Hello,

We sell pneumatic spares online to sewing-machine repair shops and small machine builders. We want our own compact double-acting air cylinder for driving a thread cutter, and expect to sell 60,000 a year.

Buyers search by bore and stroke: 16 mm and 5 mm. The stroke may run up to 1 mm over, never short. That means 101 N of theoretical thrust at 0.5 MPa and 201 N at 1.0 MPa. At 0.5 MPa the cutter needs a 70 N push and a 60 N pull back. The cylinder moves 0.3 kg at up to 500 mm/s. The cutter has its own guide, and the machine has the valve and throttles. We need no position sensing.

The air is filtered but not oiled, at 0.07 to 1.0 MPa, and the unloaded rod must move at the lowest pressure. Proof pressure is 1.5 MPa. Surroundings run from -10 to 70 °C.

The space is 32 x 32 mm across and 30 mm long with the rod in. The cylinder rides on a moving head, so please stay under 50 g. It is screwed on by either end, with four M4 screws on a 20 mm square that enter 6 mm. Two M5 fittings go side by side on one long side. They are 8 mm across flats, with 3.5 mm studs and flat gaskets. The cutter is held to the rod's end by an M4 screw that enters 7 mm, and the fitter must be able to hold the rod while tightening it.

Each one ships alone in a padded bag, and must not arrive with a damaged thread or a bent rod. Many returns are wrong orders, so the type and pressure limit must be readable on the cylinder. Our workshop wants to reseal leaking returns with ordinary tools.

We need a factory cost below 5 US dollars.

Regards,
Purchasing

**Design reasoning**

**What 30 mm has to hold**

The bore and stroke are given, so I check them against the work first. A 16 mm piston has 201 mm², which gives 101 N at 0.5 MPa against the 70 N push. The pull depends on the rod. I expect the two sliding seals to press with about 25 N in all, which at a breakaway friction of 0.3 is 7.5 N of drag. A 10 mm rod leaves 123 mm², or 61 N, and drag takes that below the 60 N asked. An 8 mm rod leaves 151 mm² and 75 N, or about 68 N after drag. I take 8 mm.

The largest static load is the proof pressure: 201 mm² x 1.5 MPa is 302 N, pushing the piston against the front stop. The largest blow is 0.3 kg at 0.5 m/s, which is 0.0375 J.

**One block, open at one end**

The body could be a tube between two covers, or a block with a blind bore. A second cover held like the front one would need a lip, a ring, a flange and a gasket groove, 5.6 mm in all before any wall between them. The solid rear end takes 4 mm. It also saves a cover, a ring, a gasket and a leak path, and the cost target settles it.

The block is aluminium 6063-T6. Its volume is about 11 cm³, so it weighs about 30 g; steel would weigh nearly 90 g and miss the 50 g limit alone. Milling the outside from bar would work, but at 60,000 a year an extrusion die pays for itself, and the recesses in the sides then cost no cutting.

The width follows from the screws: 20 mm between holes, 4 mm of thread and 2.5 mm of metal outside each hole make 29 mm. Three sides are recessed 2.4 mm between the corner lobes. The port side keeps a 10 mm land at full height. If that side were recessed as deeply as the others, the 5.6 mm port drilling would start 12.1 mm from the axis and break into the bore.

A recess in the rear face leaves the end wall 3 mm thick. As a clamped disc at proof pressure it carries 0.75 x 1.5 x 8²/3² = 8 MPa, which is little for this alloy.

**Closing the front**

A screwed-in gland needs a fine thread in the body and a tightening step. A collar behind an internal retaining ring needs only a turned groove, and the workshop can open it with circlip pliers. I choose the 18 x 1 mm ring. The lip of metal ahead of its groove is 1.5 mm long, and the ring bears on about 90% of the circle, so 302 N shears it at 302/(0.9 x π x 19 x 1.5) = 3.7 MPa.

The collar is turned from aluminium 6061-T6 and anodised. It is also the rod's bearing. A separate bush would add a piece and a pressing step, and the cutter has its own guide. To gain length, a 9.6 mm nose reaches forward through the ring, so the guide spans 8 mm, including the 2.5 mm seal groove. It stops 0.3 mm short of the mounting face.

**Stops without rubber**

Rubber bumpers would soften the blow, but they add pieces and let the end positions creep. I let metal meet metal. A 12.5 mm pad on the piston's front meets the collar, and an 11 mm pad on its back meets the bore's floor. The front contact is about 64 mm², so 201 N presses it with about 3 MPa. The collar ends 8.3 mm from the front face and the floor lies at 19.5 mm. With a 6 mm piston, that leaves 5.2 mm of travel. The extra 0.2 mm is for coating and tolerances: four anodised faces take about 0.08 mm, which leaves 0.12 mm for the length tolerances, still to be set.

**Rod and piston**

The rod is stainless steel 304, turned and ground to 7.98 mm. The thread for the cutter is inside its end, where it is sheltered from knocks in the post, and with the rod in, only 3.5 mm sticks out. Two flats 6 mm apart take a spanner. With the rod in, their ramps end 1.2 mm behind the front face, and the seal groove starts at 4 mm, so the seal always runs on round rod.

A screw could hold the piston, but its head needs length and its thread needs locking. Instead, a 5.03 mm spigot is pressed into the piston, and its hollow end is flared into a countersink. In a push, the piston bears on the rod's shoulder. In a pull, the spigot's thinnest section, 5.03 mm outside and 3.8 mm inside, has 8.5 mm². At proof pressure it carries 226 N, or 27 MPa. The piston is turned from 6061-T6.

**Getting air in beside the bore**

The port's stud needs 3.5 mm of thread, and I give it 3.6 mm. With a bottoming tap the flat-bottomed drilling is 5.6 mm deep and leaves 0.88 mm over the bore, or 0.81 mm beside its lead-in. A normal tap lead of 2.5 pitches would go 1.2 mm deeper and break through, so the bottoming tap is a must.

The ports are 10 mm apart. An 8 mm hexagon is 9.2 mm over its corners, so the fittings clear each other by about 0.8 mm.

A 1.2 mm hole joins each port to the bore. At 500 mm/s the air in it moves at 201/1.13 x 0.5 = 89 m/s, well below the speed of sound; a 0.5 mm hole would need over 500 m/s. The holes lie at 8.3 and 18.7 mm, and the piston's seal groove sweeps only from 10.05 to 17.45 mm, so in service the seal never crosses an edge. It passes the front hole only at assembly and resealing, so that hole must be free of burrs. The pads keep a ring of air open at both stops.

**Seals and sliding faces**

All three seals are bought nitrile rings, which suit -10 to 70 °C and the price. The rod has a U-ring, the piston a narrow low-friction ring squeezed about 10%, and the collar an O-ring. A plain O-ring on the piston would be cheaper, but it can roll in its groove, and it drags more at this low starting pressure. The bore is honed, hard anodised and polished. About 0.2 g of lithium grease at assembly replaces oil in the air.

**Assembly and resealing**

The piston goes on the rod and the spigot is flared; then the piston seal is stretched on. The rod seal is folded into the collar, and the O-ring rolled into its outer groove. Piston and rod slide into the greased bore, the collar follows over the rod's nose, and the ring snaps in. After a leak test and a stroke check, a polyester label is stuck over one corner. Resealing runs the same way back as far as the collar and piston seals; the rod and piston stay together.

**Check against the brief**

- Bore and stroke: the 16 mm bore is met. The stroke is 5.2 mm as drawn, against 5 to 6 mm; the tolerances must keep it there, and the stroke is measured on each cylinder.
- Thrust: met, 101 N and 201 N theoretical.
- Push of 70 N and pull of 60 N at 0.5 MPa: about 93 N and 68 N after the estimated drag. Pressure adds some seal friction, so to be tested.
- 0.3 kg at 500 mm/s: the air passages allow it; wear and noise at the bare metal stops are to be tested, and so is the flared joint, which holds back the moving mass at the front stop. Its spigot yields at about 8.5 mm² x 205 MPa = 1.7 kN, and the blow reaches that if the parts give less than 2 x 0.0375 J/1.7 kN = 0.04 mm. Their give and the joint's fatigue must be worked out before release; if they fall short, the stop needs a bumper. The machine's throttles must hold the speed down.
- Movement at 0.07 MPa: 7.5 N over 151 mm² is 0.05 MPa, an estimate to be tested.
- Proof at 1.5 MPa: the stresses worked above are low; to be tested.
- Temperature and dry air: nitrile and grease suit them; life to be tested.
- Size: met, 29.1 x 29.1 mm over the label and 27 mm long, in 32 x 32 x 30 mm.
- Mass: met by estimate, 44 g against 50 g.
- Screws and fittings: met. Full thread is 7 mm at each end, 8 mm in the rod and 3.6 mm in the ports, for 6, 7 and 3.5 mm of entry.
- Shipping: the threads are all internal, but only seal friction keeps the rod in, and it can slide out to 8.7 mm in the post; a drop in the bag is to be tested.
- Marking: met in space, with a label 20 mm long; the print is still to be set.
- Resealing: circlip pliers open the cylinder; folding the small U-ring into its closed groove by hand is to be tested.
- Cost: not costed, so open; pieces, coating and assembly at 60,000 a year must be priced against the 5 dollars before release. The extruded body, its solid rear end, the retaining ring, the bushless collar and the bought seals serve it.

Besides the flared joint, two weak spots remain. The thin port floor needs close control of drilling depth. The short guide is no bearing for side loads; I would allow about 5 N until tests say otherwise.

design.py (build123d, millimetres) builds the pieces and their assembly, and ends with product, the parts list, where each made piece names the folder of its shop programs. Its other words: bodies: what moves as one, the first standing still; joins: how the copies of a body hold; joints: a tree, each at 0 in the pose drawn; flexible: thin and springy; stops: copies that meet at the end of a range; order: each copy with the way it comes from, and how far; show: about six seconds of the product at work; stands: false if it is held, hung or bolted down; mounted: what a wall, door or bench holds; set: formed after fitting; yearly: how many are made in a year; spec: the ratings, loads, sizes and flows of such a product; drives: what moves each axis; tools: tool points with their payload.

FILE: design.py
"""Compact double-acting air cylinder: bore 16, stroke 5, tapped at both ends, female rod thread.

Every made piece lies along X, with its origin on the axis at its front face. The rod points to -X.
Names that end in _X are depths from the body's front face, with the rod retracted.
"""

from math import radians, sin, tan

from build123d import *


BORE = 16
STROKE = 5
TRAVEL = STROKE + 0.2  # the stroke is 5 +1/0: coat and tolerances must not shorten it
ROD_SIZE = 8
EDGE_BREAK = 0.2
LEAD_IN = 0.3  # chamfer where one piece enters another
SEAL_LEAD_ANGLE = 30  # lead-ins of the body's bores, and the rod's nose and ramps
COAT_ROOM = 0.04  # bores are finished this much over, and lie in H8 once hard anodised
TAP_LEAD, BOTTOMING_LEAD = 2.5, 1  # pitches by which a tap's tip goes past the full thread (DIN 2197 forms C and F)
CHIP_ROOM = 1.5  # pitches of drilled hole under a tap's tip

# Body: extruded section
BODY_WIDTH = 29
BODY_LENGTH = 23.5
CORNER_D = 38
CORNER_CHAMFER = 0.4
RECESS_WIDTH, RECESS_DEPTH, FLANK_ANGLE = 16.2, 2.4, 45  # between the lobes
LAND_WIDTH, LAND_HEIGHT = 10, 2  # the port land, level with the lobes
PROFILE_RADIUS = 0.4

# Body: inside
SEAT_D = 18
RING_X = 1.5
RING_GROOVE_D, RING_GROOVE_WIDTH = 19, 1.15  # for a JIS B 2804 ring of size 18
SEAT_CUT_D, BORE_CUT_D = SEAT_D + COAT_ROOM, BORE + COAT_ROOM
SEAT_LEAD, BORE_LEAD = 0.6, 0.8  # the bore's mouth is wider than the fitted piston seal
RUN_OUT_D, RUN_OUT_WIDTH = 16.1, 0.9  # the honed barrel ends in a relief at its floor
HEAD_ROOM_D, HEAD_ROOM_DEPTH = 7, 0.5  # clears the rod's staked head
REAR_RECESS_D, REAR_RECESS_DEPTH = 16, 1

# Body: ports, ISO 261 M5 x 0.8 for gasket-sealed fittings
PORT_X = (7.5, 17.5)
PORT_THREAD, PORT_PITCH = 5, 0.8
PORT_SINK_D = 5.6
PORT_FULL_THREAD = 3.6  # a fitting's stud enters 3.5, its chamfered tip included
PORT_TAP_DEPTH = PORT_FULL_THREAD + BOTTOMING_LEAD * PORT_PITCH
PORT_DEPTH = PORT_TAP_DEPTH + CHIP_ROOM * PORT_PITCH
AIR_HOLE_D = 1.2

# Body: mounting holes, ISO 261 M4 x 0.7 on a 20 square at each end
MOUNT_SQUARE = 20
MOUNT_THREAD, MOUNT_PITCH, MOUNT_FULL_THREAD = 4, 0.7, 7
MOUNT_TAP_DEPTH = MOUNT_FULL_THREAD + TAP_LEAD * MOUNT_PITCH
MOUNT_SINK_D = 4.6

# Retaining ring, JIS B 2804 internal, size 18
RING_THICKNESS, RING_BACK, RING_NECK = 1, 1.8, 1
RING_LUG_HEIGHT, RING_LUG_D, RING_EYE_D, RING_EYE_ANGLE = 3.8, 3.2, 1.7, 28

# Collar
COLLAR_LENGTH, FLANGE_LENGTH = 5.8, 1.8
NOSE_D, NOSE_LENGTH = 9.6, 2.2  # the lugs of the closed retaining ring pass over it
COLLAR_PLAY, COLLAR_END_PLAY = 0.08, 0.2  # against the nominal bores, before anodising
GUIDE_D = ROD_SIZE + COAT_ROOM
ROD_GROOVE_D, ROD_GROOVE_WIDTH, ROD_GROOVE_X = 12, 2.5, 4
GASKET_GROOVE_D, GASKET_GROOVE_WIDTH, GASKET_GROOVE_X = 14.4, 1.3, 5.6
GASKET_BORE, GASKET_CORD = 14, 1  # squeezed 19%

# Piston
PISTON_LENGTH, PISTON_PLAY = 6, 0.1
FRONT_PAD_D, FRONT_PAD_HEIGHT = 12.5, 0.5
REAR_PAD_D, REAR_PAD_HEIGHT = 11, 0.8
PISTON_GROOVE_D, PISTON_GROOVE_WIDTH = 11, 2.2  # its walls keep the seal upright
PISTON_HOLE_D = 5
STAKE_SINK_D = 7  # 90 degree countersink

# Rod: 8 f7, with ISO 261 M4 x 0.7 in its nose and flats for a 6 mm spanner
ROD_D = ROD_SIZE - 0.02
ROD_PROJECTION = 3.5
ROD_LEAD, ROD_BLEND = 0.7, 0.8  # the nose's cone, and the radius that blends it into the rod
FLATS_ACROSS, FLATS_LENGTH = 6, 3  # their inner ends
ROD_TURN = 14
ROD_THREAD, ROD_PITCH, ROD_FULL_THREAD, ROD_HOLE_DEPTH = 4, 0.7, 8, 11
ROD_TAP_DEPTH = ROD_FULL_THREAD + TAP_LEAD * ROD_PITCH
ROD_SINK_D = 4.6
DRILL_POINT = 118
SPIGOT_D = PISTON_HOLE_D + 0.03  # ground; 0.014 to 0.034 tight in the reamed hole, so that no air passes the piston
STAKE_HOLE_D, STAKE_HOLE_DEPTH = 3.8, 1.8  # the spigot ends in a thin lip, which an orbital riveter flares with 1.2 kN
STAKE_D = 6.2  # over the flared lip

# Rod seal: bought pneumatic U-ring 8 x 12, drawn free; its lips face the piston and are squeezed 17%, its heel stands clear
ROD_SEAL_WIDTH, ROD_SEAL_HEEL = 2.2, 1
HEEL_PLAY, LIP_PRELOAD, LIP_THICKNESS, LIP_BEVEL, HOLLOW_ROOT = 0.1, 0.2, 0.7, 0.3, 0.4

# Piston seal: bought low-friction pneumatic ring 16 x 11, drawn free; it is squeezed 10%, and seals both ways.
# It touches only with the round tip of its crown and a bead under its foot.
PISTON_SEAL_BORE, PISTON_SEAL_D, PISTON_SEAL_WIDTH = 10.7, 16.3, 2
CROWN_ANGLE, BEAD_RADIUS = 70, 0.3

# Type label: wrapped over the near upper corner and tucked under the lobe
LABEL_X, LABEL_LENGTH = 0.5, 20
LABEL_MARGIN = 0.2
LABEL_THICKNESS, LABEL_TUCK = 0.1, 2.5

# The stack along the bore
AXIS_HEIGHT = BODY_WIDTH / 2
FLANGE_X = RING_X + RING_THICKNESS
COLLAR_X = FLANGE_X - NOSE_LENGTH
STEP_X = FLANGE_X + FLANGE_LENGTH + COLLAR_END_PLAY
COLLAR_END_X = FLANGE_X + COLLAR_LENGTH
PISTON_X = COLLAR_END_X + TRAVEL
FLOOR_X = PISTON_X + PISTON_LENGTH
AIR_HOLE_X = (COLLAR_END_X, FLOOR_X - REAR_PAD_HEIGHT)  # the piston seal runs between them
ROD_SHOULDER = ROD_PROJECTION + PISTON_X
ROD_LENGTH = ROD_SHOULDER + PISTON_LENGTH
PISTON_GROOVE_MIDDLE = (FRONT_PAD_HEIGHT + PISTON_LENGTH - REAR_PAD_HEIGHT) / 2
SEAL_LEAD_SLOPE = tan(radians(SEAL_LEAD_ANGLE))


def band(start, length, diameter, bore=0, mode=Mode.ADD):
    """Half section of a disc or ring about X, in the sketch that is open."""
    with Locations((start, bore / 2)):
        Rectangle(length, (diameter - bore) / 2, align=Align.MIN, mode=mode)


def corner(sketch, x, diameter):
    """The corner of a half section at that length and diameter."""
    return sketch.vertices().sort_by_distance((x, diameter / 2, 0))[0]


def drilling(start, end, diameter):
    """Takes the half section of a drilled hole, with its point beyond the end, from the sketch that is open."""
    point = diameter / 2 / tan(radians(DRILL_POINT / 2))
    tip = end + point if end > start else end - point
    Polygon((start, 0), (tip, 0), (end, diameter / 2), (start, diameter / 2), align=None, mode=Mode.SUBTRACT)


def body_section():
    """The extrusion: four corner lobes, a recess on each side, and the port land in the upper recess."""
    side, hanging = BODY_WIDTH / 2, (Align.CENTER, Align.MIN)
    with BuildSketch() as section:
        Rectangle(BODY_WIDTH, BODY_WIDTH)
        Circle(CORNER_D / 2, mode=Mode.INTERSECT)
        with PolarLocations(side, 3, 180, 270):
            Trapezoid(RECESS_WIDTH, RECESS_DEPTH, FLANK_ANGLE, rotation=90, align=hanging, mode=Mode.SUBTRACT)
        with Locations((0, side)):
            Trapezoid(RECESS_WIDTH, LAND_HEIGHT, FLANK_ANGLE, rotation=180, align=hanging, mode=Mode.SUBTRACT)
            Rectangle(LAND_WIDTH, LAND_HEIGHT, rotation=180, align=hanging)
        fillet(section.vertices(), PROFILE_RADIUS)
    return section.sketch


def make_body():
    section = body_section()
    front = Plane((0, 0, 0), z_dir=(-1, 0, 0), x_dir=(0, 1, 0))
    rear = Plane.YZ.offset(BODY_LENGTH)
    with BuildPart() as body:
        extrude(Plane.YZ * section, BODY_LENGTH, dir=(1, 0, 0))

        # Turned chamfers on the corner lobes
        with BuildSketch() as envelope:
            band(0, BODY_LENGTH, CORNER_D + 2 * CORNER_CHAMFER)
            chamfer(envelope.vertices().group_by(Axis.Y)[-1], 2 * CORNER_CHAMFER)
        revolve(axis=Axis.X, mode=Mode.INTERSECT)

        # Blind bore with collar seat, ring groove, honing relief and lead-ins
        with BuildSketch():
            band(0, FLOOR_X, BORE_CUT_D)
            band(0, STEP_X, SEAT_CUT_D)
            band(RING_X, RING_GROOVE_WIDTH, RING_GROOVE_D)
            band(FLOOR_X - RUN_OUT_WIDTH, RUN_OUT_WIDTH, RUN_OUT_D)
            band(FLOOR_X, HEAD_ROOM_DEPTH, HEAD_ROOM_D)
            for x, d, lead in ((0, SEAT_CUT_D, SEAT_LEAD), (STEP_X, BORE_CUT_D, BORE_LEAD)):
                Polygon((x, d / 2), (x + lead, d / 2), (x, d / 2 + lead * SEAL_LEAD_SLOPE), align=None)
        revolve(axis=Axis.X, mode=Mode.SUBTRACT)

        # Recess in the rear face; its middle pad keeps the wall even
        with BuildSketch():
            band(BODY_LENGTH - REAR_RECESS_DEPTH, REAR_RECESS_DEPTH, REAR_RECESS_D)
            band(BODY_LENGTH - REAR_RECESS_DEPTH, HEAD_ROOM_DEPTH, HEAD_ROOM_D, mode=Mode.SUBTRACT)
        revolve(axis=Axis.X, mode=Mode.SUBTRACT)

        # Mounting holes, drilled through and tapped from each end
        with Locations(front, rear), GridLocations(MOUNT_SQUARE, MOUNT_SQUARE, 2, 2):
            Hole((MOUNT_THREAD - MOUNT_PITCH) / 2, BODY_LENGTH / 2)
            CounterSinkHole(MOUNT_THREAD / 2, MOUNT_SINK_D / 2, MOUNT_TAP_DEPTH, 90)

        # Ports, and the air holes from their floors to the bore
        with Locations([(x, 0, BODY_WIDTH / 2) for x in PORT_X]):
            Hole((PORT_THREAD - PORT_PITCH) / 2, PORT_DEPTH)
            CounterSinkHole(PORT_THREAD / 2, PORT_SINK_D / 2, PORT_TAP_DEPTH, 90)
        with Locations([(x, 0, BODY_WIDTH / 2) for x in AIR_HOLE_X]):
            Hole(AIR_HOLE_D / 2, BODY_WIDTH / 2)
    return body.part


def make_collar():
    length, spigot_d = NOSE_LENGTH + COLLAR_LENGTH, BORE - COLLAR_PLAY
    flange_d, flange_end = SEAT_D - COLLAR_PLAY, NOSE_LENGTH + FLANGE_LENGTH
    with BuildPart() as collar:
        with BuildSketch() as half:
            band(0, NOSE_LENGTH, NOSE_D, GUIDE_D)
            band(NOSE_LENGTH, FLANGE_LENGTH, flange_d, GUIDE_D)
            band(NOSE_LENGTH, COLLAR_LENGTH, spigot_d, GUIDE_D)
            band(ROD_GROOVE_X - COLLAR_X, ROD_GROOVE_WIDTH, ROD_GROOVE_D, mode=Mode.SUBTRACT)
            band(GASKET_GROOVE_X - COLLAR_X, GASKET_GROOVE_WIDTH, BORE, GASKET_GROOVE_D, mode=Mode.SUBTRACT)
            chamfer([corner(half, 0, GUIDE_D), corner(half, 0, NOSE_D),
                     corner(half, NOSE_LENGTH, flange_d), corner(half, flange_end, flange_d)], EDGE_BREAK)
            chamfer(corner(half, length, GUIDE_D), LEAD_IN)
            chamfer(corner(half, ROD_GROOVE_X - COLLAR_X + ROD_GROOVE_WIDTH, GUIDE_D), EDGE_BREAK)  # the folded rod seal passes this edge
            chamfer(corner(half, length, spigot_d), AIR_HOLE_D / 2)  # leaves the front air hole open
        revolve(axis=Axis.X)
    return collar.part


def make_piston():
    diameter, land_end = BORE - PISTON_PLAY, PISTON_LENGTH - REAR_PAD_HEIGHT
    with BuildPart() as piston:
        with BuildSketch() as half:
            band(0, FRONT_PAD_HEIGHT, FRONT_PAD_D, PISTON_HOLE_D)
            band(FRONT_PAD_HEIGHT, land_end - FRONT_PAD_HEIGHT, diameter, PISTON_HOLE_D)
            band(land_end, REAR_PAD_HEIGHT, REAR_PAD_D, PISTON_HOLE_D)
            band(PISTON_GROOVE_MIDDLE - PISTON_GROOVE_WIDTH / 2, PISTON_GROOVE_WIDTH, BORE, PISTON_GROOVE_D, mode=Mode.SUBTRACT)
            chamfer([corner(half, FRONT_PAD_HEIGHT, diameter), corner(half, land_end, diameter),
                     corner(half, 0, PISTON_HOLE_D)], LEAD_IN)
            chamfer(corner(half, PISTON_LENGTH, PISTON_HOLE_D), (STAKE_SINK_D - PISTON_HOLE_D) / 2)
        revolve(axis=Axis.X)
    return piston.part


def make_piston_rod():
    lip_root = ROD_LENGTH - (STAKE_SINK_D - SPIGOT_D) / 2
    rim = (STAKE_SINK_D - STAKE_D) / 2
    mouth = STAKE_D / 2 - rim
    ramp = (ROD_SIZE - FLATS_ACROSS) / 2 / SEAL_LEAD_SLOPE
    with BuildPart() as rod:
        with BuildSketch() as half:
            Polygon((0, 0), (ROD_SHOULDER, 0), (ROD_SHOULDER, ROD_D / 2), (ROD_LEAD, ROD_D / 2),
                    (0, ROD_D / 2 - ROD_LEAD * SEAL_LEAD_SLOPE), align=None)
            fillet(corner(half, ROD_LEAD, ROD_D), ROD_BLEND)
            band(ROD_SHOULDER, PISTON_LENGTH, SPIGOT_D)
            # The hollow end, with its lip as flared into the piston's countersink
            Polygon((lip_root, SPIGOT_D / 2), (ROD_LENGTH, SPIGOT_D / 2), (ROD_LENGTH, mouth), (ROD_LENGTH - rim, STAKE_D / 2), align=None)
            Polygon((ROD_LENGTH - mouth, 0), (ROD_LENGTH, 0), (ROD_LENGTH, mouth), align=None, mode=Mode.SUBTRACT)
            drilling(ROD_LENGTH, ROD_LENGTH - STAKE_HOLE_DEPTH, STAKE_HOLE_D)
            # Tap drill hole
            drilling(0, ROD_HOLE_DEPTH, ROD_THREAD - ROD_PITCH)
        revolve(axis=Axis.X)
        with Locations(Plane((0, 0, 0), z_dir=(-1, 0, 0))):
            CounterSinkHole(ROD_THREAD / 2, ROD_SINK_D / 2, ROD_TAP_DEPTH, 90)

        # Spanner flats; their ramps let the rod seal slide on
        with BuildSketch():
            Polygon((0, FLATS_ACROSS / 2), (FLATS_LENGTH, FLATS_ACROSS / 2), (FLATS_LENGTH + ramp, ROD_SIZE / 2), (0, ROD_SIZE / 2),
                    align=None)
            mirror(about=Plane.XZ)
        extrude(amount=ROD_SIZE / 2, both=True, mode=Mode.SUBTRACT)
    return rod.part


def make_rod_seal():
    inner, outer, edge = ROD_SIZE / 2, ROD_GROOVE_D / 2, ROD_SEAL_WIDTH - LIP_BEVEL
    middle, mouth = (inner + outer) / 2, outer - inner + 2 * (LIP_PRELOAD - LIP_THICKNESS)
    with BuildPart() as seal:
        with BuildSketch():
            band(0, ROD_SEAL_HEEL, ROD_GROOVE_D - 2 * HEEL_PLAY, ROD_SIZE + 2 * HEEL_PLAY)
            # The lips, and the grease hollow between them
            Polygon((ROD_SEAL_HEEL, inner + HEEL_PLAY), (edge, inner - LIP_PRELOAD), (ROD_SEAL_WIDTH, inner - LIP_PRELOAD + LIP_BEVEL),
                    (ROD_SEAL_WIDTH, outer + LIP_PRELOAD - LIP_BEVEL), (edge, outer + LIP_PRELOAD), (ROD_SEAL_HEEL, outer - HEEL_PLAY),
                    align=None)
            Polygon((ROD_SEAL_HEEL, middle - HOLLOW_ROOT / 2), (ROD_SEAL_WIDTH, middle - mouth / 2),
                    (ROD_SEAL_WIDTH, middle + mouth / 2), (ROD_SEAL_HEEL, middle + HOLLOW_ROOT / 2), align=None, mode=Mode.SUBTRACT)
        revolve(axis=Axis.X)
    return seal.part


def make_piston_seal():
    middle, slope = PISTON_SEAL_WIDTH / 2, radians(CROWN_ANGLE / 2)
    foot = PISTON_SEAL_BORE / 2 + BEAD_RADIUS
    ridge = PISTON_SEAL_D / 2 - BEAD_RADIUS + BEAD_RADIUS / sin(slope)
    eaves = ridge - middle / tan(slope)
    with BuildPart() as seal:
        with BuildSketch() as half:
            Polygon((0, foot), (PISTON_SEAL_WIDTH, foot), (PISTON_SEAL_WIDTH, eaves), (middle, ridge), (0, eaves), align=None)
            fillet(corner(half, middle, 2 * ridge), BEAD_RADIUS)
            with Locations((middle, foot)):
                Circle(BEAD_RADIUS)
        revolve(axis=Axis.X)
    return seal.part


def make_tube_gasket():
    """O-ring about Z, like every standard one."""
    with BuildPart() as gasket:
        Torus((GASKET_BORE + GASKET_CORD) / 2, GASKET_CORD / 2)
    return gasket.part


def make_retaining_ring():
    """Drawn as it sits in its groove, with the gap upward; free, it is 19.5 across."""
    outer = RING_GROOVE_D / 2
    eye = outer - RING_LUG_HEIGHT + RING_LUG_D / 2
    gap = RING_GROOVE_D * tan(radians(RING_EYE_ANGLE))
    with BuildPart() as ring:
        with BuildSketch(Plane.YZ):
            Circle(outer)
            with Locations((0, (RING_BACK - RING_NECK) / 2)):
                Circle(outer - (RING_BACK + RING_NECK) / 2, mode=Mode.SUBTRACT)
            Polygon((0, 0), (gap, RING_GROOVE_D), (-gap, RING_GROOVE_D), align=None, mode=Mode.SUBTRACT)
            with PolarLocations(eye, 2, 90 - RING_EYE_ANGLE, 2 * RING_EYE_ANGLE, endpoint=True):
                Circle(RING_LUG_D / 2)
                Rectangle(RING_LUG_HEIGHT, RING_LUG_D, align=(Align.MIN, Align.CENTER))
                Circle(RING_EYE_D / 2, mode=Mode.SUBTRACT)
            Circle(outer, mode=Mode.INTERSECT)
        extrude(amount=RING_THICKNESS)
    return ring.part


def make_label():
    side, lobe = BODY_WIDTH / 2, RECESS_WIDTH / 2
    flank = Vector(0, -1).rotate(Axis.Z, FLANK_ANGLE)
    end, inward = Vector(-side, lobe) + flank * LABEL_TUCK, Vector(-flank.Y, flank.X)
    start = -lobe - LABEL_MARGIN
    section = body_section()
    with BuildPart() as label:
        with BuildSketch(Plane.YZ):
            add(section)
            offset(amount=LABEL_THICKNESS)
            add(section, mode=Mode.SUBTRACT)
            Polygon(end - inward, end + inward, (start, lobe), (start, BODY_WIDTH), (-BODY_WIDTH, lobe), align=None, mode=Mode.INTERSECT)
        extrude(amount=LABEL_LENGTH, dir=(1, 0, 0))
    return label.part


def on_axis(x, above=0):
    return [x, 0, AXIS_HEIGHT + above]


if __name__ == "__main__":
    assembly = Compound(children=[
        Location(on_axis(0)) * make_body(),  # Body-1
        Location(on_axis(COLLAR_X)) * make_collar(),  # Collar-1
        Location(on_axis(ROD_GROOVE_X)) * make_rod_seal(),  # Rod seal-1
        Location(on_axis(GASKET_GROOVE_X + GASKET_GROOVE_WIDTH / 2), (0, 90, 0)) * make_tube_gasket(),  # Tube gasket-1
        Location(on_axis(RING_X)) * make_retaining_ring(),  # Retaining ring-1
        Location(on_axis(-ROD_PROJECTION), (ROD_TURN, 0, 0)) * make_piston_rod(),  # Piston rod-1
        Location(on_axis(PISTON_X)) * make_piston(),  # Piston-1
        Location(on_axis(PISTON_X + PISTON_GROOVE_MIDDLE - PISTON_SEAL_WIDTH / 2)) * make_piston_seal(),  # Piston seal-1
        Location(on_axis(LABEL_X)) * make_label(),  # Label-1
    ])

product = {
    "name": "Compact double-acting pneumatic cylinder, bore 16, stroke 5",
    "yearly": 60000,
    "pieces": {
        "Body": {"folder": "body", "material": "aluminium 6063-T6", "finish": "anodised aluminium"},
        "Collar": {"folder": "collar", "material": "aluminium 6061-T6", "finish": "anodised aluminium"},
        "Piston": {"folder": "piston", "material": "aluminium 6061-T6", "finish": "aluminium"},
        "Piston rod": {"folder": "piston_rod", "material": "stainless steel 304", "finish": "polished stainless steel", "set": True},
        "Rod seal": {"bought": f"pneumatic rod seal, U-ring {ROD_SIZE} x {ROD_GROOVE_D} x {ROD_SEAL_WIDTH}, NBR 70 Shore A",
                     "material": "rubber NBR", "finish": "black rubber", "grams": 0.13},
        "Piston seal": {"bought": f"pneumatic piston seal, double-acting, low-friction, {BORE} x {PISTON_GROOVE_D} x {PISTON_SEAL_WIDTH}, NBR 70 Shore A",
                        "material": "rubber NBR", "finish": "black rubber", "grams": 0.2},
        "Label": {"folder": "label", "material": "PET", "finish": "#d4d7de plastic", "flexible": True},
        "Tube gasket": {"bought": f"ORING {GASKET_BORE}x{GASKET_CORD}", "material": "rubber NBR"},
        "Retaining ring": {"bought": "internal retaining ring (circlip) JIS B 2804 18 x 1", "material": "spring steel",
                           "finish": "blackened steel", "grams": 0.7, "flexible": True},
    },
    "bodies": {
        "cylinder": ["Body-1", "Collar-1", "Rod seal-1", "Tube gasket-1", "Retaining ring-1", "Label-1"],
        "rod": ["Piston rod-1", "Piston-1", "Piston seal-1"],
    },
    "joins": [
        ["Piston rod-1", "Piston-1", "press"],
        ["Piston rod-1", "Piston-1", "stake"],
        ["Retaining ring-1", "Body-1", "snap"],
        ["Label-1", "Body-1", "glue"],
    ],
    # Air drives the slide. The round rod is also free to spin, against the friction of its seals.
    # Rod and piston run on hard-anodised faces, in 0.2 g of lithium grease that isn't drawn
    "joints": [{"name": "stroke", "type": "turn-slide", "on": "cylinder", "moves": "rod", "at": on_axis(COLLAR_END_X), "axis": [-1, 0, 0],
                "range": [0, TRAVEL]}],
    "stops": [
        {"joint": "stroke.slide", "at": 0, "between": ["Piston-1", "Body-1"]},
        {"joint": "stroke.slide", "at": TRAVEL, "between": ["Piston-1", "Collar-1"]},
    ],
    # Supply: air at 0.07 to 1.0 MPa from the machine's 5/2 valve; rear port extends, front port retracts. Nothing is electric.
    # The two sliding seals press with 25 N in all: at a breakaway friction of 0.3 the unloaded rod retracts from 0.05 MPa.
    # Rated and peak are the thrust on 201 mm2 at 0.5 and 1.0 MPa; the pull on 151 mm2 is 75 and 151 N
    "drives": [{"joint": "stroke.slide", "by": ["Body-1", "Piston-1"], "rated": 101, "peak": 201, "speed": 500, "brake": False}],
    "tools": [{"on": "Piston rod-1", "at": on_axis(-ROD_PROJECTION), "payload_kg": 0.3}],
    "order": [
        {"put": ["Body-1"]},
        {"group": "piston and rod", "steps": [
            {"put": ["Piston-1"]},
            {"put": ["Piston rod-1"], "from": [-1, 0, 0], "travel": 10},
            {"put": ["Piston seal-1"], "from": [1, 0, 0], "travel": 8},
        ]},
        {"put": ["@piston and rod"], "from": [-1, 0, 0], "travel": 25},
        {"group": "collar and seals", "steps": [
            {"put": ["Collar-1"]},
            {"put": ["Rod seal-1"], "from": [1, 0, 0], "travel": 8},  # folded to a kidney, heel first; it opens in its groove
            {"put": ["Tube gasket-1"], "from": [1, 0, 0], "travel": 8},
        ]},
        {"put": ["@collar and seals"], "from": [-1, 0, 0], "travel": 16},
        {"put": ["Retaining ring-1"], "from": [-1, 0, 0], "travel": 10},
        {"put": ["Label-1"], "from": [0, -1, 1], "travel": 10},
    ],
    "show": [{"move": {"stroke.slide": end}, "seconds": seconds} for seconds in (1.5, 0.5, 0.5, 0.5) for end in (TRAVEL, 0)],
    "stands": False,
    "mounted": ["Body-1"],  # screwed to the machine by either end face
    "spec": {
        "size": [BODY_LENGTH + ROD_PROJECTION, BODY_WIDTH, BODY_WIDTH],
        "grams": 44,
        "mates": [["Body-1", "M5"], ["Body-1", "M4"], ["Body-1", f"holes {MOUNT_SQUARE}"], ["Piston rod-1", "M4"]],
        # The working load is pushed: 70% of the thrust at 0.5 MPa
        "work": [{"drive": "stroke.slide", "by": "fluid", "out": "stroke.slide", "travel": TRAVEL, "newtons": 70, "rated": 101}],
        "loads": [{"in": "Body-1", "bar": 10}, {"joint": "stroke.slide", "newtons": 201}],
        # From each port to the far side of its chamber
        "flows": [
            {"of": "air", "bar": 10, "in": on_axis(port, BODY_WIDTH / 2 - 1), "out": on_axis(hole + REAR_PAD_HEIGHT / 2, 1 - BORE / 2)}
            for port, hole in zip(PORT_X, AIR_HOLE_X)
        ],
    },
}
